Subject: Tender for small transport robots, hospital stores

Dear design office,

We buy equipment for the region's public hospitals. Porters now push supply racks between the basement stores, the wards' goods lifts and the laundry. We want a compact self-driving robot that goes under a rack, raises it, carries it and sets it down again. We expect to order about 100 a year under a framework contract. It should be a mid-priced machine. Bids are compared on purchase price and on upkeep by our own technicians.

The racks exist and can't change. Their flat undersides are 410 to 415 mm above the floor, their legs leave 600 mm clear between them, and they are 750 mm long. The robot must not stick out at either end. A full rack puts 80 kg on the robot. Its centre of gravity can lie 50 mm off the middle in any direction and 300 mm above the robot. The rack's feet must come at least 15 mm off the floor, within 10 seconds, and must stay up if the power fails.

The floors are smooth and dry, with door sills and lift thresholds of up to 5 mm. Aisles are 900 mm wide, and the robot must turn round on the spot in them when it carries no rack. It should reach at least 1 m/s, work for 4 hours between charges and charge itself at a dock. IP20 is enough.

Only trained staff use these areas, but the robot must stop for anyone in its way, and staff must be able to reach an emergency stop with a rack on top. Two people will load it into a van, so 65 kg is the limit. The battery must come out with the robot standing on the floor.

Regards,
Equipment Purchasing

## Design

## What the racks and floors ask for

The rack's 410 mm underside sets the height. I put the lowered platform at 398 mm and give it 40 mm of stroke. The legs set the width: 520 mm leaves 40 mm on each side.

The robot comes to 55 kg, so a laden one weighs (55 + 80) × 9.81 = 1,324 N. The lift raises 80 kg and about 8 kg of its own platform, 863 N. I size it for 1.3 kN.

The hardest case for the drive is a sill met squarely. For a 75 mm caster and a 5 mm step, the push is 0.58 times the load on it.

## Main choices

| Question | Option | Result |
|---|---|---|
| Keeping grip | Two drive wheels and four casters, all rigid | Casters on two high spots lift the drive wheels |
| | Sprung drive wheels | 610 N of spring force would lift the 540 N empty robot; 290 N gives only 145 N of grip at a friction of 0.5 |
| | **Two rocking bogies** | Grip grows with the load |
| Lifting | Scissor, 400 mm arms, 60 mm high when closed | Needs 863 / tan 8.6° = 5.7 kN, and blocks the lidar |
| | Four screw jacks | One may carry nothing; a fourth post shadows the lidar |
| | **Three screw jacks** | Each takes its share of any load inside their triangle |
| Carrying the wheel | On the gearbox shaft | The wheel's middle is 73 mm from the gearbox face, and the gearbox takes every knock |
| | **On its own axle and bearings** | The gearbox gives only torque |

## Bogies that share the load

Each bogie is an 8 mm steel arm with a drive wheel at the front and a caster at the tail. It pivots 100 mm behind the axle on a 16 mm pin in bronze bushes. Two more casters stand under the nose. Rubber buffers end the swing at 4° with the wheel up and 2.5° with the caster up.

With the casters trailing, the drive wheels take 202/302 × 158/258 = 41% of a centred payload, or 321 N. I estimate 290 N more from the robot itself, about 100 N of it straight from the bogies' own motors and wheels. The 610 N gives 305 N of grip at a friction of 0.5.

The rear casters carry about 350 N, so a sill needs 350 × 0.58 = 203 N. With the load 50 mm forward, the front casters carry about 490 N and need 284 N, while the grip falls to about 265 N. The robot then relies on its momentum. Backwards the margin is small too.

## Wheel drive

A 100 W motor of 0.32 N m with a 20:1 gearbox gives 5.7 N m rated and 17 N m peak at each wheel. The worst sill takes 284 × 0.075 / 2 = 10.7 N m. At 150 rpm, a 150 mm wheel runs at 1.18 m/s.

The stub axle runs in two 6004 bearings, 19 mm apart. The wheel's middle lies 14 mm outside the outer one, which carries 305 × 33/19 = 530 N, and about 1.6 kN in a hard turn, still below its rating of several kN. An Oldham coupling lets gearbox and axle each keep their own line.

If the power fails, the brakes hold back with 2 × 0.5 × 20 / 0.075 = 267 N.

## Three posts and a lidar between them

The lidar stands at deck height under the platform, so one unit sees all round but for three 32 mm posts. Its top is at 349 mm and the platform's rim at 363 mm.

The jacks stand at (0, −122) and (±190, 110), with y toward the rear. The triangle's nearest side is 77 mm from the middle, so a load 50 mm off stays inside. The front jack then carries at most 160/232 × 863 = 595 N at rest, and 80 × 1.2 × 300/232 = 124 N more in a stop, or 207 N more if the power fails and the brakes stop the robot at 2.0 m/s².

One toothed belt turns three Tr16x4 screws, so they can't get out of step. With a thread friction of 0.15, 1.3 kN takes 1,300 × 0.007 × 0.25 = 2.3 N m. The 60 W motor gives 0.19 × 25 = 4.75 N m before losses. At 120 rpm the platform rises 8 mm/s.

The nut has about four full turns. If one jack took all 863 N, they would see 2.5 MPa; handbooks allow bronze on steel at least 5 MPa. Two angular contact bearings per screw take thrust and belt pull. Each post slides in an acetal sleeve, and a screw's dog point in its groove stops it turning.

The thread holds itself down to a friction of about 0.09, so I fit no lift brake. Greased bronze can come close to that, so the screws and nuts must become Tr16x2, which holds down to about 0.04 and lifts the 17 + 15 = 32 mm needed in 8 s. Their fit must be worked out first: the present play of 0.1 mm on each flank would let a 2 mm thread turn 0.1 / 2 × 360 = 18° before it bears.

## Frame, skin and processes at 100 a year

One 8 mm chassis plate carries everything. Aluminium keeps the mass down. At this volume injection moulds and press dies don't pay, so the shapes suit cutting, bending, turning and simple forming tools.

| Pieces | Material | Process |
|---|---|---|
| Chassis, lift, carrier and lidar plates | 6061 | Laser, then mill or drill |
| Pivot and caster blocks, beams, panel hooks | 6061 | Mill |
| Bearing housings, wheel hubs, jack feet and tubes, posts, pillars | 6061 | Turn, mill, drill |
| Axles, spacers, caps, coupling hubs, lift screws, pivot pins | Steel C45 | Turn, cut keyways |
| Lift nuts, coupling discs | Phosphor bronze | Turn, mill |
| Guide sleeves | Acetal | Turn |
| Bogie arms, caster seats, pivot bosses | Steel S235 | Laser or turn, weld, then bore |
| Trays, bridges, shelf, camera bracket, rear panel | 5052 | Laser, bend |
| Decks, side panels, cover and stop pads | 5052 | Laser; mill the panels' details |
| Uprights, rails, feet, deck strip | 6063 | Saw, drill, mill |
| End covers, platform cover | ABS | Thermoform, rout |
| Cover tab, seam strips | ABS | Saw |
| Dock ramp, socket wells, camera hood | PA12 | Print |
| Diffusers | Acrylic | Mill |
| Tyres | Natural rubber | Cure onto the hubs |
| LED and controller boards | FR4 | Circuit board |

Formed covers need 1.5° of draft, and their walls thin to as little as 1.2 mm. Screws on the end covers' tops therefore bear on bonded aluminium pads.

Gearmotors, casters, bearings, belt, pulleys, battery, lidar, camera, computer, drivers and safety relay are bought.

## Stopping, power and cables

A stop ramps down at 1.2 m/s², which takes 1.18² / 2.4 = 0.58 m from full speed. The lidar's field is 0.8 m at that speed. The other 0.22 m must cover the response time, at most 0.22 / 1.18 = 0.19 s, which is still to be measured. An emergency stop also opens two contactors in series, which cut all drives.

One stop button stands on the rear face, and one upright in each of the rear right and front left corners, under notches in the platform. The front one is a low type: its top is at 255 + 34 = 289 mm, under the lidar's window at 292 mm. The rear right one reaches 255 + 48 = 303 mm, so it must become the low type too, unless the lidar's beam proves to pass above it. The Wi-Fi router stands at the front right, as its aerials would foul that button on the left. Dock contacts lie under the nose behind a diode, so they are not live from the battery.

The wheel motors' leads hang in a bend that follows the bogies. No cable passes through the lift belt's loop, so a new belt goes on with the harness in place. Plugs differ in size by kind, and each has a key.

## Building and servicing it

Blocks, trays, bogies and casters go under the chassis plate first, then the battery. The lift is built and levelled as a module and bolted on top. Electronics, side panels, covers, decks and platform follow.

The battery slides out backwards once the rear cover and two retainers are off. A side panel comes off by four screws and uncovers a wheel. The branch fuses are slower to reach: platform and decks must come off.

## Check against the brief

| Target | Verdict |
|---|---|
| 80 kg, 50 mm off centre, 300 mm up | Jacks: met, at most 595 + 207 = 802 N at the front one, or 2.3 MPa in its nut against 5 MPa. Driving: to be tested |
| Fits under 410 mm, between legs 600 mm apart | Met: 398 and 520 mm |
| Within the rack's 750 mm | Met: 668 mm with the stop button |
| Feet 15 mm up in 10 s | Met: 23 to 28 mm; full stroke in 5 s, or 10 s with Tr16x2, which has the feet 15 mm up in 8 s |
| Stays up without power | Not met with a sure margin: greased bronze can come close to the present thread's limit. To be tested with vibration, on the Tr16x2 screws |
| 5 mm sills | Not met from a standstill with the load 50 mm forward: 284 N needed against about 265 N of grip; the rest to be tested. The front casters must grow to 100 mm, for 490 × 0.48 = 235 N; the front tray and the chassis must make room for them. As the grip is an estimate, a start against a sill must then be tested |
| Turns in 900 mm | Met: 743 mm circle |
| 1 m/s | Met: 1.18 m/s |
| 4 hours | To be tested; 90% of 512 Wh allows 115 W on average. On the move, contactor coils and brakes take up to 4 × 0.5 × 25.6 = 51 W, and computer, lidar, router and camera 35 W, which leaves 29 W for the wheels and the rest. The average must be worked out first, and the pack must grow if it comes out higher |
| Charges itself | Contacts fitted; docking to be tested |
| 65 kg | Met: 55 kg |
| IP20 | To be tested |
| Stops for people | Not met for someone lying down, whom the lidar looks over; the rest to be tested. Not a rated safety function |
| Emergency stop in reach | To be tested: one at the rear, one at the rear right and one at the front left, all reached from under the rack's edge. The front left one lies 375 − 264 = 111 mm in from the rack's end and 300 − 200 = 100 mm in from its legs, with 410 − 289 = 121 mm of room for the hand above it |
| Battery out on the floor | Met: it slides out backwards, 35 mm above the floor |
| Mid price | Not costed: parts and assembly must be priced before a bid, rated scanners included |
| Upkeep by own technicians | Not shown: service times and spares are to be worked out, and the branch fuses need a place that opens without lifting the decks |

Weak spots:

- The lidar is not a safety-rated scanner and there is no bumper. Rated scanners at nose and tail must do the stopping, low enough to see someone lying down; they will raise the price, and the camera and the rear panel's switches must be rearranged around them.
- The lidar's window starts 292 mm above the floor, so it misses low objects.
- A tall load and a hard forward start, or a stop while reversing, can tilt the chassis 2.5° back onto its rear buffers. I estimate the limit at 1.8 m/s² for a centred load, and lower for one set back. A load 50 mm back lies only 50 mm ahead of the bogies' pivots and 438 + 300 − 55 = 683 mm above them, so by itself it tilts at 9.81 × 50 / 683 = 0.72 m/s². With a rack on, the controller must therefore limit forward starts to 0.6 m/s² and reversing to 0.2 m/s; neither limit is in the model yet. Both limits must be tested with the load 50 mm back and the power cut: the brakes then stop it at 267 / 135 = 2.0 m/s², from 0.2 m/s in 0.1 s.

The model below has none of the scanners, the larger front casters, the Tr16x2 screws and the new place for the branch fuses yet, and its rear right stop button is still the high type. I hold back its release for all of these, and for the test of the driving limits.

design.py (build123d, millimetres) builds the pieces and their assembly, and ends with product, the parts list, where each made piece names the folder of its shop programs. Its other words: bodies: what moves as one, the first standing still; joins: how the copies of a body hold; joints: a tree, each at 0 in the pose drawn; stops: copies that meet at the end of a range; couples: gears, screws, belts and cables; rolls: how it runs on the floor; cables: drawn only; order: each copy with the way it comes from, and how far; show: about six seconds of the product at work; along: threaded on before the wire is fixed; carries: the load of its use; yearly: how many are made in a year; spec: the ratings, loads, sizes and flows of such a product; drives: what moves each axis; tools: tool points with their payload; tolerances: datums, sizes and fits that matter, by piece. Part 1 of 4:

FILE: design.py
"""Compact mobile robot with a lift platform: two rocking bogies with a driven wheel and a caster each, two more casters, three screw jacks."""

import functools
import math

from build123d import *


# The robot drives toward -y, so its left side is +x. The origin is on the floor between the drive wheels.
SIDES = {"left": 1, "right": -1}
FORWARD = -1


def mirrored(points):
    """The points and their images across the robot's centre line."""
    return [(s * x, y) for x, y in points for s in ((1, -1) if x else (1,))]


def grid(dx, dy, x=0, y=0):
    """The corners of a rectangle about (x, y); two points if one side is 0."""
    return sorted({(x + i * dx / 2, y + j * dy / 2) for i in (-1, 1) for j in (-1, 1)})


def circle_of(d, count, first=45):
    return [(d / 2 * math.cos(a), d / 2 * math.sin(a)) for a in (math.radians(first + 360 * k / count) for k in range(count))]


# Threads
PITCH = {3: 0.5, 4: 0.7, 5: 0.8, 6: 1.0, 8: 1.25}
CLEAR = {3: 3.4, 4: 4.5, 5: 5.5, 6: 6.6}
SINK = {3: 7.0, 4: 9.2, 5: 11.4, 6: 13.7}  # ISO 10642 heads lie just under the face
FINE_PITCH = 1.0
CLINCH_HOLE = 5.4  # for M4 self-clinching nuts

EDGE_BREAK = 0.3  # the chamfer mill takes it off the cut edges of decks and side panels

# Body
WIDTH, LENGTH, CORNER_R = 520, 650, 112
SKIRT_Z, DECK_Z = 30, 285
EDGE_R = 4
SEAM_Y, SEAM_GAP = 196, 0.6
COVER_WALL, INNER_EDGE_R = 3, 1.5
COVER_DRAFT = 1.5  # the end covers' flanks and pocket walls lean in by this angle
POCKET_X, POCKET_Y, POCKET_Z, POCKET_R = 168, 232, 255, 18
RECESS_R, RECESS_EDGE_R, RECESS_DRAFT, RECESS_Z = 4, 2, 5, 202
CAMERA_RECESS = (57, 53, 12)
PANEL_RECESS = (230, 66, 29)  # only the stop button's head stands out of it
EDGE_SCREW = 12  # from the body's edge to the screws along it
COVER_SCREWS = mirrored([(115, EDGE_SCREW - LENGTH / 2)])
COVER_HOLE = 9  # a screw's head lies in it, and bears on the pad below
# The formed wall is 1.2 to 3 thick. A jig sets the pads to the outer face, and the adhesive fills the rest.
COVER_PAD, COVER_PAD_HOLE, COVER_PAD_PITCH = (60, 15, 3), 5, 17
PAD_Z = DECK_Z - COVER_WALL - COVER_PAD[2]
POCKET_STOP, STOP_PAD = (-200, 264), (56, 3)  # the second stop button stands in the rear right pocket, under the platform's notch, and the third in the front left one
TAB = (150, 18, 12)
TAB_Y = LENGTH / 2 - COVER_WALL - TAB[1] / 2
TAB_SCREWS, INSERT_D, INSERT_L = grid(132, 0), 5, 8  # outside the lanes of the dock's shoes
SEAM_STRIP, SEAM_STRIP_AT = (3, 30, 205), (255, -199, 40)  # laps 12 behind the side panel, outside the chassis plate's edge

# Deck and side panels
DECK_T, SIDE_T = 4, 3
DECK_SEAM_Y, DECK_GROOVE, DECK_GROOVE_X = -10, 2.2, 241
DECK_STRIP, DECK_GUTTER = (452, 40, 4), (10, 2)  # closes the seam from below, and drains past the shelf's ends into the wheel notches
DECK_SCREW_Y = (-164, -30, 10, 164)
DECK_SCREWS = mirrored([(WIDTH / 2 - EDGE_SCREW, y) for y in DECK_SCREW_Y])
POST_HOLE = 35
WELL = (45, 25)
WELLS = mirrored([(0, -170), (122, 47)])
WELL_DEPTH, WELL_WALL, WELL_FLANGE, WELL_LIP, WELL_PLAY, WELL_SOCKET_X = 8, 2, 6, 1.2, 0.3, 8
SOCKET_D, DECK_SOCKET_L = 16, 14
LIGHT_SLOT, LIGHT_Z = (230, 10), 231
WHEEL_ARCH = (186, 166, 17)  # length at the skirt, length at the top, height
SEAT_DEPTH, SEAT_PLAY, SEAT_RELIEF, GLUE_GAP = 0.8, 0.3, 6, 0.1  # seats in the side panel place its feet and hooks
HOOK, HOOK_TONGUE, HOOK_Y, HOOK_Z = (30, 32, 10), (10, 4), (-148, 148), 228
DIFFUSER, DIFFUSER_POCKET = (256, 22, 8), (228, 12, 6)
LED_BOARD, LED_SCREWS = (256, 20, 1.6), grid(244, 0)

# Lidar and camera
LIDAR_Y, LIDAR_PLATE, LIDAR_PLATE_T, LIDAR_PLATE_R = -260, 98, DECK_Z - PAD_Z, 6
LIDAR_OPENING = LIDAR_PLATE + 1.6
LIDAR_PLATE_SCREWS = grid(72, 72)
LIDAR_SCREWS = circle_of(60, 4, 0)
LIDAR_PADS = mirrored([(57.5, -263)])
LIDAR_COVER_SCREWS = [p for middle in LIDAR_PADS for p in grid(0, 2 * COVER_PAD_PITCH, *middle)]
LIDAR_BASE, LIDAR_WINDOW, LIDAR_CAP = (83, 7), (67, 46), (67, 11)  # diameter, height
LIDAR_CABLE_HOLE = 24
CAMERA, LENS = (40, 40, 32), (26, 27)
CAMERA_Y = -290  # the camera's front face
CAMERA_SCREWS, LENS_HOLE = grid(32, 32), 28
HOOD, HOOD_WALL = (64, 60, 18), 2

# Frame
SHEET_T, BEND_R = 3, 4
CHASSIS_Z, CHASSIS_T = 124, 8
CHASSIS_TOP = CHASSIS_Z + CHASSIS_T
CHASSIS, CHASSIS_R = (506, 636), 112
WHEEL_NOTCH_X, WHEEL_NOTCH = 208, 134
CABLE_NOTCH = (70, 44)
CHASSIS_WINDOWS = [(0, 160, 150, 190), (0, -202, 150, 84)]  # the harness hangs free in the front one
FLANGE_WINDOW = (26, 44)  # a bogie's bearing flange rises into it
CABLE_HOLES, CABLE_HOLE_D = mirrored([(41, -212)]), 34  # in the shelf, ahead of the lift belt's loop
PULLEY_RELIEF_D = 56  # a new belt dips through it, under the pulley
TRAY_X, TRAY_FLANGE_X = 95, 120
TRAY_END_Y, TRAY_WALL_Y = -320, (-290, -96)  # the gearmotors come out downward between the two trays
TRAY_SCREWS = mirrored([(109, y) for y in (-272, -185, -115)])
ANGLE, ANGLE_T = 30, 5
ANGLE_HOLE = 17  # from the heel to the screws
RAIL_L, FOOT_L = 380, 40
RAIL_X, RAIL_Z = WIDTH / 2 - SIDE_T, DECK_Z - DECK_T
FOOT_SCREWS = (-10, 10)
SIDE_FOOT_X, SIDE_FOOT_Y = RAIL_X + SEAT_DEPTH - GLUE_GAP, (-105, 105)
COVER_FOOT_X, COVER_FOOT_Y = (-120, 120), LENGTH / 2 - COVER_WALL
REAR_COVER_HOLE, REAR_COVER_SCREWS = 6, mirrored([(COVER_FOOT_X[1] + FOOT_SCREWS[1], CHASSIS_Z - ANGLE_HOLE)])  # x and z
PROFILE_CORE, UPRIGHT_THREAD = 4.2, 14
UPRIGHT_Y = (-178, 178)
UPRIGHTS = mirrored([(RAIL_X - ANGLE_HOLE, y) for y in UPRIGHT_Y])
UPRIGHT_L = RAIL_Z - ANGLE_T - CHASSIS_TOP
BRIDGE_X, BRIDGE_FOOT_X, BRIDGE_H = 135, 160, PAD_Z - CHASSIS_TOP
BRIDGE_Y = (-320, -300, -203)  # nose, front of the legs, back; the rear bridge ends short of the lift encoder
BRIDGE_SCREWS = mirrored([(149, -286), (149, -212)])
CAMERA_BRACKET = (60, 100, 42)  # width, height, foot
CAMERA_FOOT_SCREWS = mirrored([(18, -267)])
PANEL = (256, 110, 34)
PANEL_Y = LENGTH / 2 - PANEL_RECESS[2] - 1
PANEL_NOTCH = (80, 22)
PANEL_SCREWS = mirrored([(119, 277)])
PANEL_HOLE, PANEL_KEYWAY = 22.3, (3.2, 24.1)  # IEC 60947-5-1 panel hole with its key recess
PANEL_X = {"Stop button": 88, "Reset button": 42, "Brake release": 4, "Charge socket": -34, "Isolator": -84}

# Drive wheels
WHEEL_D, WHEEL_W, WHEEL_X = 150, 40, 234
AXLE_Z = WHEEL_D / 2
HUB_D, RIM_T, TYRE_EDGE_R = 110, 6, 3
WEB = (19, 36)  # from the wheel's inner face
WEB_HOLE_D, WEB_HOLES = 20, circle_of(68, 6, 30)

# Bogies and wheel drives
# The chassis stands on the two front casters and the two bogie pivots. Each bogie rocks between its drive wheel and a rear caster,
# so the drive wheels carry 45% of the laden weight and half of the empty weight, and a stop from forward travel leans on the front casters.
BOGIE_X, ARM_T, PIVOT_Y, PIVOT_Z = 165, 8, 100, 55
BOGIE_SWING = (-4, 2.5)  # with the drive wheel up, and with the caster up
ARM_R, ARM_TOP, ARM_EYE = 41, 20, 22
ARM_NOSE, ARM_TAIL, ARM_TONGUE = (16, 10), (27, 16), (20, 14)  # length and depth of the nose, of the ledge under the caster seat, and of the tongue through it
SEAT_Y, SEAT_SLOT = 162, ARM_T + 0.4  # the caster seat's front edge
BOSS_D, BOSS_L, BOSS_COLLAR_D = 30, 44, 36
BUSH = (16, 20, 16, 24, 2)  # bore, outside, length, flange, flange thickness
LUG_GAP, LUG_T, LUG_W, LUG_BRIDGE, LUG_BELOW = 48.4, 12, 40, 24, 15
BLOCK_W = LUG_GAP + 2 * LUG_T
BLOCK_L, BLOCK_Y, BELT_WAY = 90, 10, (50, 4)  # its foot spans the relief under a rear jack, and leaves a way for a new belt
BLOCK_SCREWS, BLOCK_DOWELS, DOWEL = grid(56, 74, 0, BLOCK_Y), grid(0, 74, 0, BLOCK_Y), (5, 16)
DOWEL_FIT, DOWEL_SLOT = 0.02, 6.5  # tight in the block and free in the chassis, where one of each pair has a slot
PIN_HEAD, PIN_PLAY, CLIP = (22, 4), 0.04, (12, 23, 1.3)
BUFFER, BUFFER_Y = (20, 10), (-60, 226)  # over the arm's nose and over the caster seat
WHEEL_BEARING, JACK_BEARING = (20, 42, 12), (12, 32, 10)  # 6004, 7201
GEAR_RATIO, GEAR_PILOT, GEAR_SHAFT, GEAR_SCREWS = 20, 50, 14, circle_of(70, 4)  # 60 mm servo gearbox flange
HOUSING_D, HOUSING_FLANGE, HOUSING_L, HOUSING_THROAT, HOUSING_SPIGOT = 54, 8, 62, 36, 4
AXLE_SHOULDER, SPACER_L, COLLAR_D = 26, 7, 26  # along the axle, from the arm's outer face
AXLE_END = 80
# An Oldham coupling lets the gearbox's shaft and the axle each run in their own bearings.
COUPLING_D, COUPLING_BORE, COUPLING_T, COUPLING_GAP = 34, 20, 4, 0.5
TONGUE_W, TONGUE_H, TONGUE_PLAY = 8, 4, 0.05
COUPLING_HUB, COUPLING_SCREW_Z = (-4, 12.5), 4
COUPLING_Z = COUPLING_HUB[1] + COUPLING_GAP
AXLE_FACE = COUPLING_Z + COUPLING_T + COUPLING_GAP
BEARINGS_AT = (AXLE_SHOULDER, AXLE_SHOULDER + WHEEL_BEARING[2] + SPACER_L)
BEARINGS_END = BEARINGS_AT[1] + WHEEL_BEARING[2]
CIRCLIP_GROOVE = (44.5, BEARINGS_END + 0.3, 1.85)  # DIN 472 for a 42 bore
WHEEL_KEY, WHEEL_KEY_AT = (6, 14, 3.5, 2.8), 72  # DIN 6885: width, length, depth in the shaft, depth in the hub
GEAR_KEY = (5, 18, 3, 2.3)
KEY_GRIP = 0.02  # keyseats are P9
CAP_D, CAP_T = 32, 4

# Casters
CASTER_Y, CASTER_H, CASTER_D, CASTER_W, CASTER_TRAIL = 230, 100, 75, 25, 28
CASTER_PLATE, CASTER_PLATE_T, CASTER_SCREWS = 70, 4, grid(52, 52)
CASTER_BLOCK_SCREWS, CASTER_BLOCK_BORE = circle_of(48, 4, 0), 30
FRONT_CASTERS, REAR_CASTERS = mirrored([(BOGIE_X, -CASTER_Y)]), mirrored([(BOGIE_X, CASTER_Y)])
CASTERS = FRONT_CASTERS + REAR_CASTERS

# Lift posts
JACKS = [(0, -122), (190, 110), (-190, 110)]
JACK_TURNS = (90, -40, 220)  # where each post's groove faces
POST_D, POST_GROOVE = 32, (4.2, 3)

# Lift drive, with heights along a jack from the top of the lift plate
STROKE, OVERRUN = 40, 2
PILLAR_D, PILLAR_L, LIFT_T = 16, 28, 8
LIFT_Z = CHASSIS_TOP + PILLAR_L + LIFT_T
PILLARS = mirrored([(53, -122), (190, 57), (190, 163)])
LIFT_OUTLINE = [(68, -168), (68, -108), (230, 66), (230, 122), (205, 178), (72, 178), (38, 215)]
LIFT_WINDOW = [(56, -64), (135, 35), (135, 92)]
JACK_FLANGE_D, JACK_PILOT, JACK_SCREWS = 80, 40, circle_of(68, 4)
# Each screw runs in two angular contact bearings, back to back, which take its thrust and the belt's tilting moment.
JACK_BEARINGS_AT, JACK_SHOULDER = (-8, 2), 12
JACK_FOOT_Z, JACK_FOOT_T, JACK_THROAT = (-11, 16), 8, 27
JACK_GROOVE = (33.7, JACK_SHOULDER + 0.2, 1.3)  # DIN 472 for a 32 bore
TUBE_D, TUBE_BORE, TUBE_FLANGE_T, TUBE_TOP = 56, 43, 5, 112
SLEEVE_D, SLEEVE_L, SLEEVE_PLAY = 42, 37, 0.3  # pressing in takes 0.1 of the play
WIPER, TUBE_LIP = (POST_D, 42, 4), 35
LEAD_D, LEAD, LEAD_CORE, LEAD_FLANK, LEAD_PLAY = 16, 4, 11.5, 15, 0.25  # Tr16x4
LEAD_CHAMFER = 2.4  # both ends of the screw's thread and the nut's are chamfered past the root, so no thread runs out to a feather edge
SCREW_COLLAR_D, SCREW_COLLAR_TOP, SCREW_NECK, SCREW_RELIEF, SCREW_TOP = 25, 17, (17, 2), (11, 7), 86
NUT_Z, NUT_L, NUT_D, NUT_FLANGE_T = SCREW_COLLAR_TOP + OVERRUN, 21, 22, 8
POST_Z, POST_BORE = NUT_Z + NUT_FLANGE_T, (17.5, 66)
SLEEVE_Z = POST_Z + STROKE + OVERRUN
GUIDE_KEY_Z, GUIDE_KEY_L, GUIDE_KEY_FLAT = SLEEVE_Z + 28, 14, 0.5  # its head seats on the flat, which leaves the tip 0.5 off the groove's floor
# Each switch meets the nut's flange 4 before the stroke's end, and the encoder counts the rest. On the rear jacks these holes take the grease.
SWITCH_Z, SWITCH_D, SWITCH_L = (NUT_Z + NUT_FLANGE_T / 2, NUT_Z + NUT_FLANGE_T / 2 + STROKE), 8, 26
SWITCH_FLAT, SWITCH_NUT = (16, 1), (13, 4)  # width and depth; across flats and height
PULLEY_TEETH, PULLEY_D, PULLEY_Z, PULLEY_L = 24, 37.05, -33, 24  # HTD 5M
SCREW_END = PULLEY_Z + 1  # short of the pulley's face, so the end screw clamps pulley, shim and inner rings against the shoulder
PULLEY_WASHER = (6.4, 17, 3)  # thick, as it bridges the pulley's bore
PULLEY_KEY, PULLEY_KEY_AT = (4, 16, 2.5, 1.8), -21
BELT_Z, BELT_W, BELT_T = -30.5, 15, 1.7
LIFT_MOTOR, LIFT_RATIO, LIFT_MOTOR_PILOT, LIFT_MOTOR_SCREWS = (0, 180), 25, 32, circle_of(42, 4)
IDLERS, IDLER_D, IDLER_SLOT = mirrored([(42, 148)]), 36, 14

# Platform
PLATFORM, PLATFORM_Z, PLATFORM_H = (512, 630), 398, 35
NOTCH_X, NOTCH_Y, PLATFORM_R, PLATFORM_EDGE_R = 156, 211, 25, 3.5
PLATFORM_DRAFT = 1.5
PLATFORM_POST_HOLE = 11
PLATFORM_SCREWS = mirrored([(232, -146), (232, 134)])
PLATFORM_PIN, PLATFORM_PIN_D = (-211, 123), 4
CARRIER_T, CARRIER_INSET = 6, 7
CARRIER_Z = PLATFORM_Z - COVER_WALL - CARRIER_T
BEAM, BEAM_Y = (490, 40, 15), (JACKS[0][1], JACKS[1][1])
BEAM_Z = CARRIER_Z - BEAM[2]
BEAM_POSTS, BEAM_SCREWS = mirrored([(0, 0), (JACKS[1][0], 0)]), mirrored([(60, 0), (145, 0), (228, -8)])
POST_SPIGOT = (20, 5)
POST_TOP = BEAM_Z - LIFT_Z

# Battery and electronics
BATTERY, BATTERY_Y = (178, 240, 88), 168
SLIDE, SLIDE_X, SLIDE_Y = (15, 186, 2), 70, -sum(TRAY_WALL_Y) / 2  # the pack has 1 mm of room beside and above it
FOAM, FOAM_SQUEEZED = (36, 22, 4), 3
RETAINER_X, RETAINER_Y = (-62, 62), BATTERY_Y + BATTERY[1] / 2 + FOAM_SQUEEZED
DOCK, DOCK_AT, DOCK_EARS, DOCK_BLOCK = (110, 50, 14), (0, -262), grid(124, 0), (96, 36, 6.5)
DOCK_PAD, DOCK_PITCH, PILOT_L = (24, 32, 0.5), 32, 14
RAMP_W, RAMP_T, RAMP_NOSE, RAMP_SLOPE_L, RAMP_END = 110, DOCK_BLOCK[2] - SHEET_T, 1.2, 26, 8
RAMP_LIP, RAMP_PLAY = 3, 0.6
DOCK_WINDOW = [size + 2 * (RAMP_LIP + RAMP_PLAY) for size in DOCK_BLOCK[:2]]
JUNCTION, JUNCTION_AT, JUNCTION_EARS = (26, 40, 18), (0, -134), grid(0, 52)
STANDOFF_L = 50
SHELF_Z = CHASSIS_TOP + STANDOFF_L
SHELF_TOP = SHELF_Z + SHEET_T
SHELF_X, SHELF_Y, SHELF_JACK_HOLE = 222, (-197, 62), 88
SHELF_TONGUE = (132, 39)  # carries the cable holes
SHELF_SCREWS = mirrored([(212, -178), (198, 12)])
EAR_T = 3
DRIVER, DRIVER_EARS = (62, 96, 28), grid(44, 88)
DRIVERS = mirrored([(48, -150)])
LIFT_DRIVER = (-100, 135)
COMPUTER, COMPUTER_AT, COMPUTER_EARS = (120, 110, 48), (128, -125), grid(132, 60)
CONVERTER, CONVERTERS, CONVERTER_EARS = (58, 58, 26), [(-170, -140), (-95, -140)], grid(0, 70)
ROUTER, ROUTER_AT, ROUTER_EARS = (56, 70, 24), (-195, -236), grid(0, 82)
IMU, IMU_AT, IMU_EARS = (36, 36, 16), (10, 10), grid(0, 48)
FUSE, FUSE_AT, FUSE_EARS, FUSE_STUD_Y, FUSE_STUD_H = (26, 44, 24), (98, 226), grid(0, 56), 13, 5
DIN_RAIL, DIN_AT, DIN_SCREWS = (175, 35, 7.5), (-105, -10), grid(140, 0)  # IEC 60715 top-hat rail, on the shelf
RELAY_RAIL_L, RELAY_RAIL_AT, RELAY_RAIL_SCREWS = 88, (100, 135), grid(64, 0)  # on the lift plate
DIN_X = {"Fuse block": (54,), "Contactor": (0, -63), "Precharge resistor": (-31.5,), "Safety relay": (9,), "Charge diode": (-31.5,)}
DIN_WIDTH = {"Fuse block": 63, "Contactor": 45, "Precharge resistor": 18, "Safety relay": 63, "Charge diode": 18}
CONTROLLER, CONTROLLER_AT, CONTROLLER_SCREWS, CONTROLLER_STANDOFF = (110, 70, 1.6), (130, 10), grid(102, 62), 8
CONTROLLER_PLUGS = {"CAN": (-33, -27), "low switch": (-11, -27), "high switch": (11, -27), "serial": (33, -27),
                    "supply": (-33, 27), "right light": (11, 27), "left light": (33, 27), "stop": (49, 5)}
LED_PLUG_X = 111

# Harness
# Each kind of plug has its own size and the place of its key, and so fits only its own kind of socket.
PLUG_BODY = {"Battery plug": (17, 10), "Power plug": (12, 10), "Motor plug": (15, 10), "Encoder plug": (13, 7), "Safety plug": (11, 7), "Brake plug": (8, 7), "Signal plug": (9, 7), "Speed plug": (10, 8)}
PLUG_KEY = dict(zip(PLUG_BODY, (5, 1, -3, 3, -3, -1, 1, -2)))
SOCKET_H, PLUG_H, NOSE_L, BARB = 6, 8, 5, 0.4
TERMINAL_PITCH, DIN_DEVICE_L, CONVERTER_TERMINAL = 9, 84, (17, 33)
SADDLE, SADDLE_WALL = (14, 48), 1.2
LEFT_LANE, RIGHT_LANE, REAR_LANE, STOP_LANE = CABLE_HOLES[0][0], CABLE_HOLES[1][0], -44, 212  # where the cables run side by side, along y
FRONT_LANE, POWER_LANE, MIDDLE_LANE, BACK_LANE = -190, -88, -17, 55  # and along x

# Screws: standard, thread, length. Those without thread lock have a nylon locking patch.
SCREWS = {
    "Gearbox screw": ("ISO4762", 5, 25),
    "Wheel screw, thread lock": ("ISO10642", 5, 16),
    "Pivot block screw": ("ISO10642", 6, 20),
    "Caster screw, thread lock": ("ISO4762", 6, 20),
    "Bogie caster screw, thread lock": ("ISO4762", 6, 12),
    "Caster block screw": ("ISO10642", 6, 20),
    "Tray screw, thread lock": ("ISO7380", 5, 10),
    "Driver screw": ("ISO7380", 4, 8),
    "Lift driver screw": ("ISO7380", 4, 10),
    "Pillar foot screw": ("ISO4762", 6, 20),
    "Pillar head screw": ("ISO4762", 6, 20),
    "Jack screw": ("ISO4762", 5, 20),
    "Pulley screw, thread lock": ("ISO7380", 5, 12),
    "Lift motor screw": ("ISO10642", 4, 16),
    "Idler screw": ("ISO4762", 6, 20),
    "Bridge screw, thread lock": ("ISO7380", 5, 10),
    "Bracket screw, thread lock": ("ISO7380", 5, 10),
    "Camera screw": ("ISO4762", 3, 12),
    "Shelf screw, thread lock": ("ISO7380", 5, 10),
    "Shelf device screw, thread lock": ("ISO7380", 4, 8),
    "Chassis device screw": ("ISO7380", 4, 10),
    "DIN rail screw": ("ISO7380", 4, 6),
    "Relay rail screw": ("ISO7380", 4, 8),
    "Controller screw": ("ISO4762", 3, 6),
    "LED board screw": ("ISO4762", 3, 8),
    "Battery stop screw": ("ISO4762", 5, 14),
    "Retainer screw": ("ISO4762", 5, 14),
    "Cover foot screw": ("ISO4762", 5, 14),
    "Side foot screw": ("ISO4762", 5, 14),
    "Rear cover screw": ("ISO7380", 5, 10),
    "Upright screw": ("ISO4762", 5, 16),
    "Rail screw": ("ISO10642", 5, 16),
    "Cover screw": ("ISO7380", 4, 10),
    "Tab screw": ("ISO7380", 4, 10),
    "Deck screw": ("ISO10642", 4, 10),
    "Lidar screw": ("ISO10642", 3, 10),
    "Lidar plate screw": ("ISO10642", 3, 10),
    "Beam screw": ("ISO10642", 5, 16),
    "Post screw": ("ISO4762", 6, 25),
    "Platform screw": ("ISO10642", 3, 8),
}

CENTRE = ((0, 0),)
LOW = (Align.CENTER, Align.CENTER, Align.MIN)


# Features. Each works on the part that is being built.
def disc(d, z0, z1, at=CENTRE, mode=Mode.ADD):
    with Locations(*[(x, y, z0) for x, y in at]):
        Cylinder(d / 2, z1 - z0, align=LOW, mode=mode)


def bore(d, z0, z1, at=CENTRE):
    disc(d, z0, z1, at, Mode.SUBTRACT)


def block(dx, dy, z0, z1, at=CENTRE, r=0, mode=Mode.ADD):
    with BuildSketch(Plane.XY.offset(z0)) as plan:
        with Locations(*at):
            RectangleRounded(dx, dy, r) if r else Rectangle(dx, dy)
    extrude(plan.sketch, z1 - z0, mode=mode)


def pocket(dx, dy, z0, z1, at=CENTRE, r=0):
    block(dx, dy, z0, z1, at, r, Mode.SUBTRACT)


def slot(length, width, z0, z1, at, turn=0):
    with BuildSketch(Plane.XY.offset(z0)) as plan:
        with Locations(*at):
            SlotOverall(length, width, rotation=turn)
    extrude(plan.sketch, z1 - z0, mode=Mode.SUBTRACT)


def peg(d, start, way, length, mode=Mode.ADD):
    """A cylinder that lies in any direction."""
    with Locations(Plane(start, z_dir=way)):
        Cylinder(d / 2, length, align=LOW, mode=mode)


def tapped(d, face, depth, at=CENTRE):
    """Blind threads from the face at that height, drilled three pitches deeper; a negative depth goes down."""
    for size, end in ((d, depth), (d - PITCH[d], depth + math.copysign(3 * PITCH[d], depth))):
        bore(size, *sorted((face, face + end)), at)


def countersunk(d, face, at, up=True):
    with Locations(*[Pos(x, y, face) * Rot(0 if up else 180, 0, 0) for x, y in at]):
        CounterSinkHole(CLEAR[d] / 2, SINK[d] / 2, depth=10, counter_sink_angle=90)


def lead_in(part, size, *rims):
    """Chamfers the round edges given as (diameter, height)."""
    rounds = part.edges().filter_by(GeomType.CIRCLE)
    chamfer([e for e in rounds for d, z in rims if abs(2 * e.radius - d) < 0.1 and abs(e.arc_center.Z - z) < 0.01], size)


def keyseat(key, shaft, z, mode=Mode.SUBTRACT):
    """A round-ended seat on the +x side of a shaft, or the key that lies in it."""
    width, length, sunk, _ = key
    with BuildSketch(Plane.YZ.offset(shaft / 2 - sunk)) as seat:
        with Locations((0, z)):
            SlotOverall(length, width - (KEY_GRIP if mode == Mode.SUBTRACT else 0), rotation=90)
    extrude(seat.sketch, width, mode=mode)


def keyway(key, shaft, z0, z1):
    reach = shaft / 2 + key[3]
    pocket(reach, key[0], z0, z1, [(reach / 2, 0)])


def outline(half, r):
    """A face with rounded corners from the corners of its +x half."""
    with BuildSketch() as plan:
        Polygon(*half, *[(-x, y) for x, y in reversed(half)], align=None)
        fillet(plan.vertices(), r)
    return plan.sketch


def bent(plane, middle):
    """The section of a sheet bent square at the corners of its middle line."""
    points = [Vector(*p) for p in middle]
    lefts = [(b - a).normalized().rotate(Axis.Z, 90) * SHEET_T / 2 for a, b in zip(points, points[1:])]
    steps = [lefts[0], *(a + b for a, b in zip(lefts, lefts[1:])), lefts[-1]]
    with BuildSketch(plane) as section:
        Polygon(*[p - s for p, s in zip(points, steps)], *[p + s for p, s in zip(points, steps)][::-1], align=None)
        for p, s, a, b in zip(points[1:], steps[1:], lefts, lefts[1:]):
            inward = s * math.copysign(1, a.cross(b).Z)
            fillet(section.vertices().sort_by_distance(p + inward)[0], BEND_R)
            fillet(section.vertices().sort_by_distance(p - inward)[0], BEND_R + SHEET_T)
    return section.sketch


def shifted(points, by, turn=0):
    c, s = round(math.cos(math.radians(turn)), 12), round(math.sin(math.radians(turn)), 12)
    return [(by[0] + x * c - y * s, by[1] + x * s + y * c) for x, y in points]


def repeated(points, places):
    return [p for place in places for p in shifted(points, place)]


def both_ends(points):
    return points + shifted(points, (0, 0), 180)


# Hole patterns that two pieces share
PIVOTS = mirrored([(BOGIE_X, PIVOT_Y)])
BUFFERS = mirrored([(BOGIE_X, y) for y in BUFFER_Y])
SIDE_FOOT_SCREWS = mirrored([(SIDE_FOOT_X - ANGLE_HOLE, y + k) for y in SIDE_FOOT_Y for k in FOOT_SCREWS])
BATTERY_STOP_SCREWS = [(k, BATTERY_Y - BATTERY[1] / 2 - ANGLE_HOLE) for k in FOOT_SCREWS]
RETAINER_SCREWS = [(x + k, RETAINER_Y + ANGLE_HOLE) for x in RETAINER_X for k in FOOT_SCREWS]
COVER_FOOT_SCREWS = [(x + k, COVER_FOOT_Y - ANGLE_HOLE) for x in COVER_FOOT_X for k in FOOT_SCREWS]
TAB_HOLES = shifted(TAB_SCREWS, (0, -TAB_Y))
JACK_HOLES = [p for at, turn in zip(JACKS, JACK_TURNS) for p in shifted(JACK_SCREWS, at, turn)]
LIFT_DRIVER_SCREWS, RELAY_RAIL_HOLES = shifted(DRIVER_EARS, LIFT_DRIVER, 90), shifted(RELAY_RAIL_SCREWS, RELAY_RAIL_AT)
CHASSIS_DEVICE_SCREWS = shifted(ROUTER_EARS, ROUTER_AT) + shifted(FUSE_EARS, FUSE_AT)
SHELF_DEVICE_SCREWS = shifted(COMPUTER_EARS, COMPUTER_AT) + repeated(CONVERTER_EARS, CONVERTERS) + shifted(IMU_EARS, IMU_AT)
CARRIER_SCREWS = repeated(BEAM_SCREWS, [(0, y) for y in BEAM_Y])
CHASSIS_SUNK = repeated(BLOCK_SCREWS, PIVOTS) + repeated(CASTER_BLOCK_SCREWS, FRONT_CASTERS)
CHASSIS_CLEAR = {6: PILLARS, 5: UPRIGHTS + BATTERY_STOP_SCREWS + RETAINER_SCREWS + COVER_FOOT_SCREWS}
CHASSIS_TAPPED = {6: BUFFERS, 5: both_ends(TRAY_SCREWS + BRIDGE_SCREWS) + CAMERA_FOOT_SCREWS + PANEL_SCREWS + SHELF_SCREWS + SIDE_FOOT_SCREWS, 4: CHASSIS_DEVICE_SCREWS}
DOWEL_HOLES, DOWEL_SLOTS = (repeated([dowel], PIVOTS) for dowel in BLOCK_DOWELS)
BRIDGE_NUTS, BRIDGE_TAPPED = COVER_SCREWS + LIDAR_COVER_SCREWS, shifted(LIDAR_PLATE_SCREWS, (0, LIDAR_Y))
SHELF_NUTS, SHELF_TAPPED = SHELF_DEVICE_SCREWS + shifted(DIN_SCREWS, DIN_AT), shifted(CONTROLLER_SCREWS, CONTROLLER_AT)
TRAY_NUTS = repeated(DRIVER_EARS, DRIVERS) + shifted(DOCK_EARS, DOCK_AT) + shifted(JUNCTION_EARS, JUNCTION_AT)
STOP_HOLE = shifted([POCKET_STOP], (0, 0), 180)  # the rear cover is drawn nose first, like the front one, which has the same hole
RAIL_TAPPED = sorted({(-EDGE_SCREW + SIDE_T, s * y) for y in DECK_SCREW_Y for s in (1, -1)})


# Covers
@functools.cache
def end_skin(inset, recess, bottom=SKIRT_Z, back=-SEAM_Y):
    """The solid body of an end cover, inset from its outer face, with both corner pockets and the recess."""
    lean, nose, floor = math.tan(math.radians(COVER_DRAFT)), inset - LENGTH / 2, POCKET_Z - inset
    flank = lambda y: WIDTH / 2 - inset + (y + SEAM_Y) * lean
    edge_r = INNER_EDGE_R if inset else EDGE_R
    wall = lambda y: POCKET_X - inset + (y + POCKET_Y) * lean
    with BuildPart() as skin:
        with BuildSketch(Plane.XY.offset(bottom)) as plan:
            Polygon((-flank(nose), nose), (flank(nose), nose), (flank(back), back), (-flank(back), back), align=None)
            fillet(plan.vertices().group_by(Axis.Y)[0], CORNER_R - inset)
        extrude(amount=DECK_Z - inset - bottom)
        with BuildSketch(Plane.XY.offset(floor)) as pockets:
            Polygon((wall(-LENGTH), -LENGTH), (WIDTH, -LENGTH), (WIDTH, inset - POCKET_Y), (wall(inset - POCKET_Y), inset - POCKET_Y), align=None)
            fillet(pockets.vertices().sort_by_distance((0, 0))[0], POCKET_R + inset)
            mirror(about=Plane.YZ)
        extrude(amount=DECK_Z, dir=(0, 0, 1), mode=Mode.SUBTRACT)
        on_floor = skin.edges().filter_by(Plane.XY).filter_by_position(Axis.Z, floor - 0.01, floor + 0.01)
        fillet([e for e in on_floor if e.geom_type == GeomType.LINE or e.radius < CORNER_R / 2], 2 + inset)
        upper = [e for e in skin.edges() if e.bounding_box().min.Z > floor - 0.01 and e.bounding_box().min.Y < back - 0.01]
        fillet([e for e in upper if is_crease(skin.part, e)], edge_r)
        for depth in (-1, recess[2] - inset if inset else recess[2] + 6):
            grow = 2 * (inset - depth * math.tan(math.radians(RECESS_DRAFT)))
            with BuildSketch(Plane.XZ.offset(-nose - depth)):
                with Locations((0, RECESS_Z)):
                    RectangleRounded(recess[0] + grow, recess[1] + grow, RECESS_R + 1.3 * inset)
        loft(ruled=True, mode=Mode.SUBTRACT)
        fillet(skin.faces().filter_by(Axis.Y).sort_by(Axis.Y)[0].inner_wires()[0].edges(), edge_r * RECESS_EDGE_R / EDGE_R)
    return skin.part


def is_crease(part, edge):
    a, b = [f for f in part.faces() if any(edge.is_same(e) for e in f.edges())][:2]
    return a.normal_at(edge @ 0.5).dot(b.normal_at(edge @ 0.5)) < 0.9


def end_cover(recess, screws):
    with BuildPart() as cover:
        add(end_skin(0, recess))
        add(end_skin(COVER_WALL, recess, SKIRT_Z - 10, 10 - SEAM_Y), mode=Mode.SUBTRACT)
        bore(COVER_HOLE, PAD_Z, DECK_Z, screws)
    return cover.part


def make_front_cover():
    with BuildPart() as cover:
        add(end_cover(CAMERA_RECESS, COVER_SCREWS + LIDAR_COVER_SCREWS))
        pocket(LIDAR_OPENING, LIDAR_OPENING, DECK_Z - 2 * COVER_WALL, DECK_Z, [(0, LIDAR_Y)], LIDAR_PLATE_R + 0.8)
        bore(PANEL_HOLE, POCKET_Z - COVER_WALL, POCKET_Z, STOP_HOLE)
    return cover.part


def make_rear_cover():
    with BuildPart() as cover:
        add(end_cover(PANEL_RECESS, COVER_SCREWS))
        for x, z in REAR_COVER_SCREWS:
            peg(REAR_COVER_HOLE, (x, -LENGTH / 2, z), (0, 1, 0), COVER_WALL, Mode.SUBTRACT)
        bore(PANEL_HOLE, POCKET_Z - COVER_WALL, POCKET_Z, STOP_HOLE)
    return cover.part


def make_cover_pad():
    """A screw at a cover's edge takes its middle hole, and a pair beside the lidar the outer two."""
    with BuildPart() as pad:
        block(*COVER_PAD[:2], 0, COVER_PAD[2], r=2)
        bore(COVER_PAD_HOLE, 0, COVER_PAD[2], [(k * COVER_PAD_PITCH, 0) for k in (-1, 0, 1)])
    return pad.part


def make_stop_pad():
    """Takes a blow on the stop button out to the pocket's walls."""
    with BuildPart() as pad:
        disc(STOP_PAD[0], 0, STOP_PAD[1])
        bore(PANEL_HOLE, 0, STOP_PAD[1])
    return pad.part


def make_seam_strip():
    with BuildPart() as strip:
        block(*SEAM_STRIP[:2], 0, SEAM_STRIP[2])
    return strip.part


def make_cover_tab():
    with BuildPart() as tab:
        block(*TAB[:2], 0, TAB[2])
        bore(INSERT_D, 0, TAB[2], TAB_SCREWS)
    return tab.part


def deck_span(end):
    """Front and back edge of the front (-1) or rear (1) deck panel."""
    return sorted((end * (SEAM_Y - SEAM_GAP), DECK_SEAM_Y + end * SEAM_GAP / 2))


def on_deck(end, points):
    return [p for p in points if (p[1] - DECK_SEAM_Y) * end > 0]


def deck_panel(end):
    y0, y1 = deck_span(end)
    with BuildPart() as deck:
        block(WIDTH, y1 - y0, -1, DECK_T, [(0, (y0 + y1) / 2)])
        fillet(deck.edges().filter_by(Axis.Y).group_by(Axis.Z)[-1], EDGE_R)
        split(bisect_by=Plane.XY)
        pocket(2 * DECK_GROOVE_X, DECK_GROOVE, 0, DECK_T, [(0, DECK_SEAM_Y)], 0.7)
        pocket(*WELL, 0, DECK_T, on_deck(end, WELLS), 2)
        bore(POST_HOLE, 0, DECK_T, on_deck(end, JACKS))
        countersunk(4, DECK_T, on_deck(end, DECK_SCREWS))
    return deck.part


def make_front_deck():
    return deck_panel(-1)


def make_rear_deck():
    return deck_panel(1)


def make_deck_strip():
    """Its front land is bonded under the front deck, and the rear deck lies on the other."""
    length, width, t = DECK_STRIP
    with BuildPart() as strip:
        block(length, width, -t, 0)
        pocket(length, DECK_GUTTER[0], -DECK_GUTTER[1], 0)
    return strip.part


def make_socket_well():
    """Its lip lines the deck's opening, and places it there."""
    lip = [size - WELL_PLAY for size in WELL]
    with BuildPart() as well:
        block(WELL[0] + 2 * WELL_FLANGE, WELL[1] + 2 * WELL_FLANGE, -WELL_WALL, 0, r=4)
        block(WELL[0] + WELL_WALL, WELL[1] + WELL_WALL, -WELL_DEPTH - WELL_WALL, 0, r=3)
        block(*lip, 0, DECK_T, r=2)
        pocket(*[size - 2 * WELL_LIP for size in lip], -WELL_DEPTH, DECK_T, r=1)
        bore(SOCKET_D + 0.4, -WELL_DEPTH - WELL_WALL, 0, [(WELL_SOCKET_X, 0)])
    return well.part


# Length, height and middle of each seat in a side panel
PANEL_SEATS = [*[(FOOT_L + SEAT_PLAY, ANGLE + SEAT_PLAY, (y, CHASSIS_Z - ANGLE / 2)) for y in SIDE_FOOT_Y],
               *[(HOOK[0] + SEAT_PLAY, HOOK[1] - HOOK_TONGUE[0] + SEAT_PLAY, (y, HOOK_Z + (HOOK[1] - HOOK_TONGUE[0]) / 2)) for y in HOOK_Y]]


def make_side_panel():
    """Lies flat: x along the robot, y the height above the floor."""
    half, (foot, top, height) = SEAM_Y - SEAM_GAP, WHEEL_ARCH
    with BuildPart() as panel:
        with BuildSketch() as flat:
            corners = [(top / 2, SKIRT_Z + height), (foot / 2, SKIRT_Z), (half, SKIRT_Z), (half, RAIL_Z - 0.3)]
            add(outline(corners, 1))
            with Locations((0, LIGHT_Z)):
                SlotOverall(*LIGHT_SLOT, mode=Mode.SUBTRACT)
        extrude(amount=SIDE_T)
        for length, high, middle in PANEL_SEATS:
            pocket(length, high, 0, SEAT_DEPTH, [middle])
            bore(SEAT_RELIEF, 0, SEAT_DEPTH, grid(length - SEAT_RELIEF / 2, high - SEAT_RELIEF / 2, *middle))
    return panel.part


def make_panel_hook():
    """Its top is bonded to the side panel, and its tongue goes up behind the rail."""
    (length, height, t), (tongue, tongue_t) = HOOK, HOOK_TONGUE
    with BuildPart() as hook:
        block(length, height, 0, t, [(0, height / 2)])
        pocket(length, tongue, tongue_t, t, [(0, height - tongue / 2)])
        chamfer(hook.edges().filter_by(Axis.X).group_by(Axis.Y)[-1].sort_by(Axis.Z)[-1], 1.5)
    return hook.part


def make_diffuser():
    length, width, t = DIFFUSER
    with BuildPart() as lens:
        block(length, width, -t, 0, r=3)
        with BuildSketch():
            SlotOverall(LIGHT_SLOT[0] - 1, LIGHT_SLOT[1] - 0.5)
        extrude(amount=SIDE_T - 0.5)
        pocket(*DIFFUSER_POCKET[:2], -t, DIFFUSER_POCKET[2] - t, r=3.5)
        bore(3, -t, 0, LED_SCREWS)
    return lens.part


def make_led_board():
    with BuildPart() as board:
        block(*LED_BOARD[:2], 0, LED_BOARD[2])
        bore(3.2, 0, LED_BOARD[2], LED_SCREWS)
    return board.part


def make_lidar_plate():
    with BuildPart() as plate:
        block(LIDAR_PLATE, LIDAR_PLATE, 0, LIDAR_PLATE_T, r=LIDAR_PLATE_R)
        bore(LIDAR_CABLE_HOLE, 0, LIDAR_PLATE_T)
        countersunk(3, LIDAR_PLATE_T, LIDAR_PLATE_SCREWS)
        countersunk(3, 0, LIDAR_SCREWS, up=False)
    return plate.part


def make_camera_hood():
    dx, dy, depth = HOOD
    with BuildPart() as hood:
        block(dx, dy, 0, depth, r=5)
        pocket(dx - 6 * HOOD_WALL, dy - 6 * HOOD_WALL, HOOD_WALL, depth, r=2)
        bore(LENS_HOLE, 0, HOOD_WALL)
        bore(CLEAR[3], 0, HOOD_WALL, CAMERA_SCREWS)
    return hood.part


# Platform
def platform_plan(inset):
    x, y, notch_x, notch_y = PLATFORM[0] / 2 - inset, PLATFORM[1] / 2 - inset, NOTCH_X - inset, NOTCH_Y - inset
    with BuildSketch() as plan:
        Rectangle(2 * x, 2 * notch_y)
        Rectangle(2 * notch_x, 2 * y)
        inner = [v for v in plan.vertices() if abs(v.X) < x - 1 and abs(v.Y) < y - 1]
        outer = [v for v in plan.vertices() if abs(v.X) > x - 1 or abs(v.Y) > y - 1]
        fillet(outer, PLATFORM_R - inset)
        fillet([plan.vertices().sort_by_distance(v)[0] for v in inner], PLATFORM_R + inset)
    return plan.sketch


def platform_skin(inset, bottom=0):
    with BuildPart() as skin:
        add(Pos(0, 0, bottom) * platform_plan(inset + bottom * math.tan(math.radians(PLATFORM_DRAFT))))
        extrude(amount=PLATFORM_H - inset - bottom, taper=PLATFORM_DRAFT)
        fillet(skin.faces().sort_by(Axis.Z)[-1].edges(), INNER_EDGE_R if inset else PLATFORM_EDGE_R)
    return skin.part


def make_platform_cover():
    with BuildPart() as cover:
        add(platform_skin(0))
        add(platform_skin(COVER_WALL, -1), mode=Mode.SUBTRACT)
        bore(PLATFORM_POST_HOLE, 0, PLATFORM_H, JACKS)
        bore(PLATFORM_PIN_D, 0, PLATFORM_H, [PLATFORM_PIN])
        countersunk(3, PLATFORM_H, PLATFORM_SCREWS)
    return cover.part


def make_carrier_plate():
    with BuildPart() as plate:
        extrude(platform_plan(CARRIER_INSET), CARRIER_T)
        bore(PLATFORM_POST_HOLE, 0, CARRIER_T, JACKS)
        bore(PLATFORM_PIN_D, 0, CARRIER_T, [PLATFORM_PIN])
        bore(3, 0, CARRIER_T, PLATFORM_SCREWS)
        countersunk(5, CARRIER_T, CARRIER_SCREWS)
    return plate.part


def make_beam():
    with BuildPart() as beam:
        block(*BEAM[:2], 0, BEAM[2])
        bore(POST_SPIGOT[0] + 0.6, 0, POST_SPIGOT[1] + 0.5, BEAM_POSTS)
        lead_in(beam, 0.5, (POST_SPIGOT[0] + 0.6, 0))
        bore(CLEAR[6] + 0.4, 0, BEAM[2], BEAM_POSTS)
        bore(5, 0, BEAM[2], BEAM_SCREWS)
    return beam.part


# Frame
def make_chassis_plate():
    with BuildPart() as plate:
        with BuildSketch() as plan:
            RectangleRounded(*CHASSIS, CHASSIS_R)
            with Locations(*mirrored([(WHEEL_NOTCH_X + 50, 0)])):
                RectangleRounded(100, WHEEL_NOTCH, 8, mode=Mode.SUBTRACT)
            with Locations((0, CHASSIS[1] / 2)):
                RectangleRounded(CABLE_NOTCH[0], 2 * CABLE_NOTCH[1], 8, mode=Mode.SUBTRACT)
            for x, y, dx, dy in CHASSIS_WINDOWS:
                with Locations((x, y)):
                    RectangleRounded(dx, dy, 20, mode=Mode.SUBTRACT)
            with Locations(*mirrored([(BOGIE_X + ARM_T / 2, 0)])):
                RectangleRounded(*FLANGE_WINDOW, 4, mode=Mode.SUBTRACT)
        extrude(amount=CHASSIS_T)
        bore(PULLEY_RELIEF_D, 0, CHASSIS_T, JACKS)
        bore(DOWEL[0] + DOWEL_FIT, 0, CHASSIS_T, DOWEL_HOLES)
        slot(DOWEL_SLOT, DOWEL[0] + DOWEL_FIT, 0, CHASSIS_T, DOWEL_SLOTS, 90)
        for d, at in CHASSIS_CLEAR.items():
            bore(CLEAR[d], 0, CHASSIS_T, at)
        for d, at in CHASSIS_TAPPED.items():
            bore(d, 0, CHASSIS_T, at)
        countersunk(6, CHASSIS_T, CHASSIS_SUNK)
    return plate.part

def make_base_tray():
    """The front one carries the wheel drivers and the dock contacts; turned round, the rear one carries the battery."""
    height, mid, floor = CHASSIS_Z - SKIRT_Z, SHEET_T / 2, TRAY_X - SHEET_T - BEND_R - SHEET_T
    half = [(TRAY_X - mid, mid), (TRAY_X - mid, height - mid), (TRAY_FLANGE_X, height - mid)]
    with BuildPart() as tray:
        extrude(bent(Plane.XZ.offset(-TRAY_WALL_Y[1]), [(-x, z) for x, z in reversed(half)] + half), TRAY_WALL_Y[1] - TRAY_END_Y)
        pocket(100, 100, 0, height, mirrored([(floor + 50, TRAY_WALL_Y[0] - 50)]), 2)
        bore(CLEAR[5] + 0.5, height - SHEET_T, height, TRAY_SCREWS)
        pocket(*DOCK_WINDOW, 0, SHEET_T, [DOCK_AT], 4)
        bore(CLEAR[4] + 1, 0, SHEET_T, TAB_HOLES)
        bore(CLINCH_HOLE, 0, SHEET_T, TRAY_NUTS)
    return tray.part


def make_dock_ramp():
    """Lies under the tray. It leads the dock's shoes from the skirt's edge down to the pads, and keeps them off all metal."""
    edge, back = TRAY_END_Y - DOCK_AT[1], DOCK_BLOCK[1] / 2 + RAMP_END
    face, nose, lip = edge - RAMP_PLAY / 2, edge - RAMP_PLAY / 2 - RAMP_NOSE, SHEET_T - 0.2
    with BuildPart() as ramp:
        with BuildSketch(Plane.YZ):
            Polygon((nose, lip), (nose, 0.3), (edge, -RAMP_NOSE), (edge + RAMP_SLOPE_L, -RAMP_T), (back, -RAMP_T), (back, 0), (face, 0), (face, lip), align=None)
        extrude(amount=RAMP_W / 2, both=True)
        block(*[size - RAMP_PLAY for size in DOCK_WINDOW], 0, lip, r=4)
        pocket(*[size + RAMP_PLAY for size in DOCK_BLOCK[:2]], -RAMP_T, lip, r=3)
    return ramp.part


def make_end_bridge():
    mid, (nose, front, back), flat = SHEET_T / 2, BRIDGE_Y, BRIDGE_X - SHEET_T - BEND_R - SHEET_T
    half = [(BRIDGE_X - mid, BRIDGE_H - mid), (BRIDGE_X - mid, mid), (BRIDGE_FOOT_X, mid)]
    with BuildPart() as bridge:
        extrude(bent(Plane.XZ.offset(-back), [(-x, z) for x, z in reversed(half)] + half), back - nose)
        pocket(100, 100, 0, BRIDGE_H, mirrored([(flat + 50, front - 50)]), 2)
        bore(LIDAR_CABLE_HOLE + 4, 0, BRIDGE_H, [(0, LIDAR_Y)])
        bore(CLEAR[5] + 0.5, 0, SHEET_T, BRIDGE_SCREWS)
        bore(CLINCH_HOLE, BRIDGE_H - SHEET_T, BRIDGE_H, BRIDGE_NUTS)
        bore(3, BRIDGE_H - SHEET_T, BRIDGE_H, BRIDGE_TAPPED)
    return bridge.part


def standing_bracket(width, height, foot):
    """An angle of sheet: its upright's outer face is y = 0, and its foot reaches toward +y."""
    extrude(bent(Plane.YZ, [(SHEET_T / 2, height), (SHEET_T / 2, SHEET_T / 2), (foot, SHEET_T / 2)]), width / 2, both=True)


def make_camera_bracket():
    lens_z = RECESS_Z - CHASSIS_TOP
    with BuildPart() as bracket:
        standing_bracket(*CAMERA_BRACKET)
        peg(LENS_HOLE, (0, 0, lens_z), (0, 1, 0), SHEET_T, Mode.SUBTRACT)
        for x, z in CAMERA_SCREWS:
            peg(CLEAR[3], (x, 0, lens_z + z), (0, 1, 0), SHEET_T, Mode.SUBTRACT)
        slot(CLEAR[5] + 4, CLEAR[5], 0, SHEET_T, shifted(CAMERA_FOOT_SCREWS, (0, SHEET_T - CAMERA_Y)), 90)
    return bracket.part


def make_rear_panel():
    hole_z = RECESS_Z - CHASSIS_TOP
    with BuildPart() as panel:
        standing_bracket(*PANEL)
        pocket(PANEL_NOTCH[0], 2 * PANEL[2], 0, PANEL_NOTCH[1])
        for x in PANEL_X.values():
            peg(PANEL_HOLE, (-x, 0, hole_z), (0, 1, 0), SHEET_T, Mode.SUBTRACT)
            pocket(PANEL_KEYWAY[0], 2 * SHEET_T, hole_z, hole_z + PANEL_KEYWAY[1] - PANEL_HOLE / 2, [(-x, 0)])
        bore(CLEAR[5] + 0.5, 0, SHEET_T, shifted(PANEL_SCREWS, (0, PANEL_Y), 180))
    return panel.part


def make_electronics_shelf():
    y0, y1 = SHELF_Y
    with BuildPart() as shelf:
        with BuildSketch():
            with Locations((0, (y0 + y1) / 2)):
                RectangleRounded(2 * SHELF_X, y1 - y0, 6)
            with Locations((0, y0)):
                RectangleRounded(SHELF_TONGUE[0], 2 * SHELF_TONGUE[1], 12)
            with Locations(JACKS[0]):
                Circle(SHELF_JACK_HOLE / 2, mode=Mode.SUBTRACT)
            with Locations((0, JACKS[0][1] + SHELF_JACK_HOLE / 2)):
                SlotOverall(30, 16, rotation=90, mode=Mode.SUBTRACT)
        extrude(amount=SHEET_T)
        bore(CABLE_HOLE_D, 0, SHEET_T, CABLE_HOLES)
        bore(CLEAR[5] + 0.5, 0, SHEET_T, SHELF_SCREWS)
        bore(CLINCH_HOLE, 0, SHEET_T, SHELF_NUTS)
        bore(3, 0, SHEET_T, SHELF_TAPPED)
    return shelf.part


def angle_bar(length):
    """30 x 30 x 5 angle along y, heel on the axis, legs toward -x and -z."""
    block(ANGLE, length, -ANGLE_T, 0, [(-ANGLE / 2, 0)])
    block(ANGLE_T, length, -ANGLE, 0, [(-ANGLE_T / 2, 0)])


def make_side_rail():
    with BuildPart() as rail:
        angle_bar(RAIL_L)
        bore(4, -ANGLE_T, 0, RAIL_TAPPED)
        countersunk(5, 0, [(-ANGLE_HOLE, y) for y in UPRIGHT_Y])
    return rail.part


def make_angle_foot():
    with BuildPart() as foot:
        angle_bar(FOOT_L)
        bore(5, -ANGLE_T, 0, [(-ANGLE_HOLE, y) for y in FOOT_SCREWS])
        for y in FOOT_SCREWS:
            peg(5, (0, y, -ANGLE_HOLE), (-1, 0, 0), ANGLE_T, Mode.SUBTRACT)
    return foot.part


def make_panel_foot():
    with BuildPart() as foot:
        angle_bar(FOOT_L)
        bore(CLEAR[5] + 1, -ANGLE_T, 0, [(-ANGLE_HOLE, y) for y in FOOT_SCREWS])
    return foot.part


def profile_corners():
    """20 x 20 T-slot profile with 6 mm slots, anticlockwise."""
    side = [(10, -10), (10, -3), (8.2, -3), (8.2, -5.5), (6.8, -5.5), (4.2, -2.9), (4.2, 2.9), (6.8, 5.5), (8.2, 5.5), (8.2, 3), (10, 3)]
    return [p for turn in range(0, 360, 90) for p in shifted(side, (0, 0), turn)]


def make_upright():
    with BuildPart() as upright:
        with BuildSketch():
            Polygon(*profile_corners(), align=None)
            Circle(PROFILE_CORE / 2, mode=Mode.SUBTRACT)
        extrude(amount=UPRIGHT_L)
        bore(5, 0, UPRIGHT_THREAD)
        bore(5, UPRIGHT_L - UPRIGHT_THREAD, UPRIGHT_L)
    return upright.part


def make_caster_block():
    with BuildPart() as spacer:
        block(CASTER_PLATE, CASTER_PLATE, 0, CHASSIS_Z - CASTER_H, r=5)
        bore(CASTER_BLOCK_BORE, 0, CHASSIS_Z - CASTER_H)
        bore(6, 0, CHASSIS_Z - CASTER_H, CASTER_SCREWS + CASTER_BLOCK_SCREWS)
    return spacer.part


# Bogie
PIVOT_DROP, BLOCK_THREAD = CHASSIS_Z - PIVOT_Z, 14


def make_pivot_block():
    with BuildPart() as clevis:
        block(BLOCK_W, BLOCK_L, -LUG_BRIDGE, 0, [(0, BLOCK_Y)])
        block(LUG_T, LUG_W, -PIVOT_DROP - LUG_BELOW, -LUG_BRIDGE, grid(LUG_GAP + LUG_T, 0))
        pocket(BLOCK_W, BELT_WAY[0], -BELT_WAY[1], 0, [(0, BLOCK_Y)])
        peg(BUSH[0], (-BLOCK_W / 2, 0, -PIVOT_DROP), (1, 0, 0), BLOCK_W, Mode.SUBTRACT)
        chamfer([e for e in clevis.edges().filter_by(GeomType.CIRCLE) if abs(e.arc_center.X) > BLOCK_W / 2 - 0.1], 0.5)
        tapped(6, 0, -BLOCK_THREAD, BLOCK_SCREWS)
        bore(DOWEL[0] - DOWEL_FIT, -LUG_BRIDGE, 0, BLOCK_DOWELS)
    return clevis.part


def stop_face(y, width, swing):
    """Front and rear end of a face of the arm that lies flat on a buffer, about y, when the arm has swung so far."""
    return shifted([(y - PIVOT_Y + k * width / 2, PIVOT_DROP - BUFFER[1]) for k in (-1, 1)], (PIVOT_Y, PIVOT_Z - AXLE_Z), -swing)


def make_bogie_arm():
    """Lies flat about the axle: x toward the robot's rear, y up. Its tail rises over the circle that the caster sweeps."""
    eye, ledge = PIVOT_Z - AXLE_Z, CASTER_H - AXLE_Z
    tail, tongue, top = SEAT_Y + ARM_TAIL[0], SEAT_Y + ARM_TONGUE[0], ledge + ARM_TONGUE[1]
    nose = stop_face(BUFFER_Y[0], ARM_NOSE[0], BOGIE_SWING[0])
    knees = [(PIVOT_Y - ARM_EYE, eye - ARM_EYE), (PIVOT_Y + ARM_EYE, eye - ARM_EYE), (SEAT_Y, ARM_TOP)]
    with BuildPart() as arm:
        with BuildSketch() as flat:
            Polygon(nose[1], nose[0], (nose[0][0], nose[0][1] - ARM_NOSE[1]), (0, -ARM_TOP - ARM_NOSE[1]), *knees[:2], (tail, ledge - ARM_TAIL[1]), (tail, ledge),
                    (tongue, ledge), (tongue, top), (SEAT_Y, top), knees[2], (0, ARM_TOP), align=None)
            Circle(ARM_R)
            fillet([v for v in flat.vertices() if abs(math.hypot(v.X, v.Y) - ARM_R) < 0.01 or (round(v.X), round(v.Y)) in knees], 5)
        extrude(amount=ARM_T)
        bore(GEAR_PILOT, 0, ARM_T)
        bore(BOSS_D + 0.4, 0, ARM_T, [(PIVOT_Y, eye)])
        bore(CLEAR[5], 0, ARM_T, GEAR_SCREWS)
    return arm.part


def make_caster_seat():
    """Lies about the caster's swivel, on the arm's ledge, with the arm's tongue in its slot."""
    front, back = SEAT_Y - CASTER_Y, CASTER_PLATE / 2
    with BuildPart() as seat:
        block(CASTER_PLATE, back - front, 0, ARM_T, [(0, (front + back) / 2)], 6)
        pocket(SEAT_SLOT, 2 * ARM_TONGUE[0], 0, ARM_T, [(0, front)])
        bore(6, 0, ARM_T, CASTER_SCREWS)
    return seat.part


def make_pivot_boss():
    end = BOSS_L / 2
    with BuildPart() as boss:
        disc(BOSS_D, -end, end)
        disc(BOSS_COLLAR_D, ARM_T / 2, ARM_T)
        bore(BUSH[1], -end, end)
        lead_in(boss, 0.6, (BOSS_D, -end), (BOSS_D, end), (BUSH[1], -end), (BUSH[1], end))
    return boss.part


CLIP_Z = BLOCK_W + 0.4
PIN_L = CLIP_Z + CLIP[2] + 3


def make_pivot_pin():
    with BuildPart() as pin:
        disc(PIN_HEAD[0], -PIN_HEAD[1], 0)
        disc(BUSH[0] - PIN_PLAY, 0, CLIP_Z)
        disc(CLIP[0], CLIP_Z, PIN_L)
        disc(BUSH[0] - PIN_PLAY, CLIP_Z + CLIP[2] + 0.05, PIN_L)
        lead_in(pin, 0.8, (PIN_HEAD[0], -PIN_HEAD[1]), (BUSH[0], PIN_L))
    return pin.part
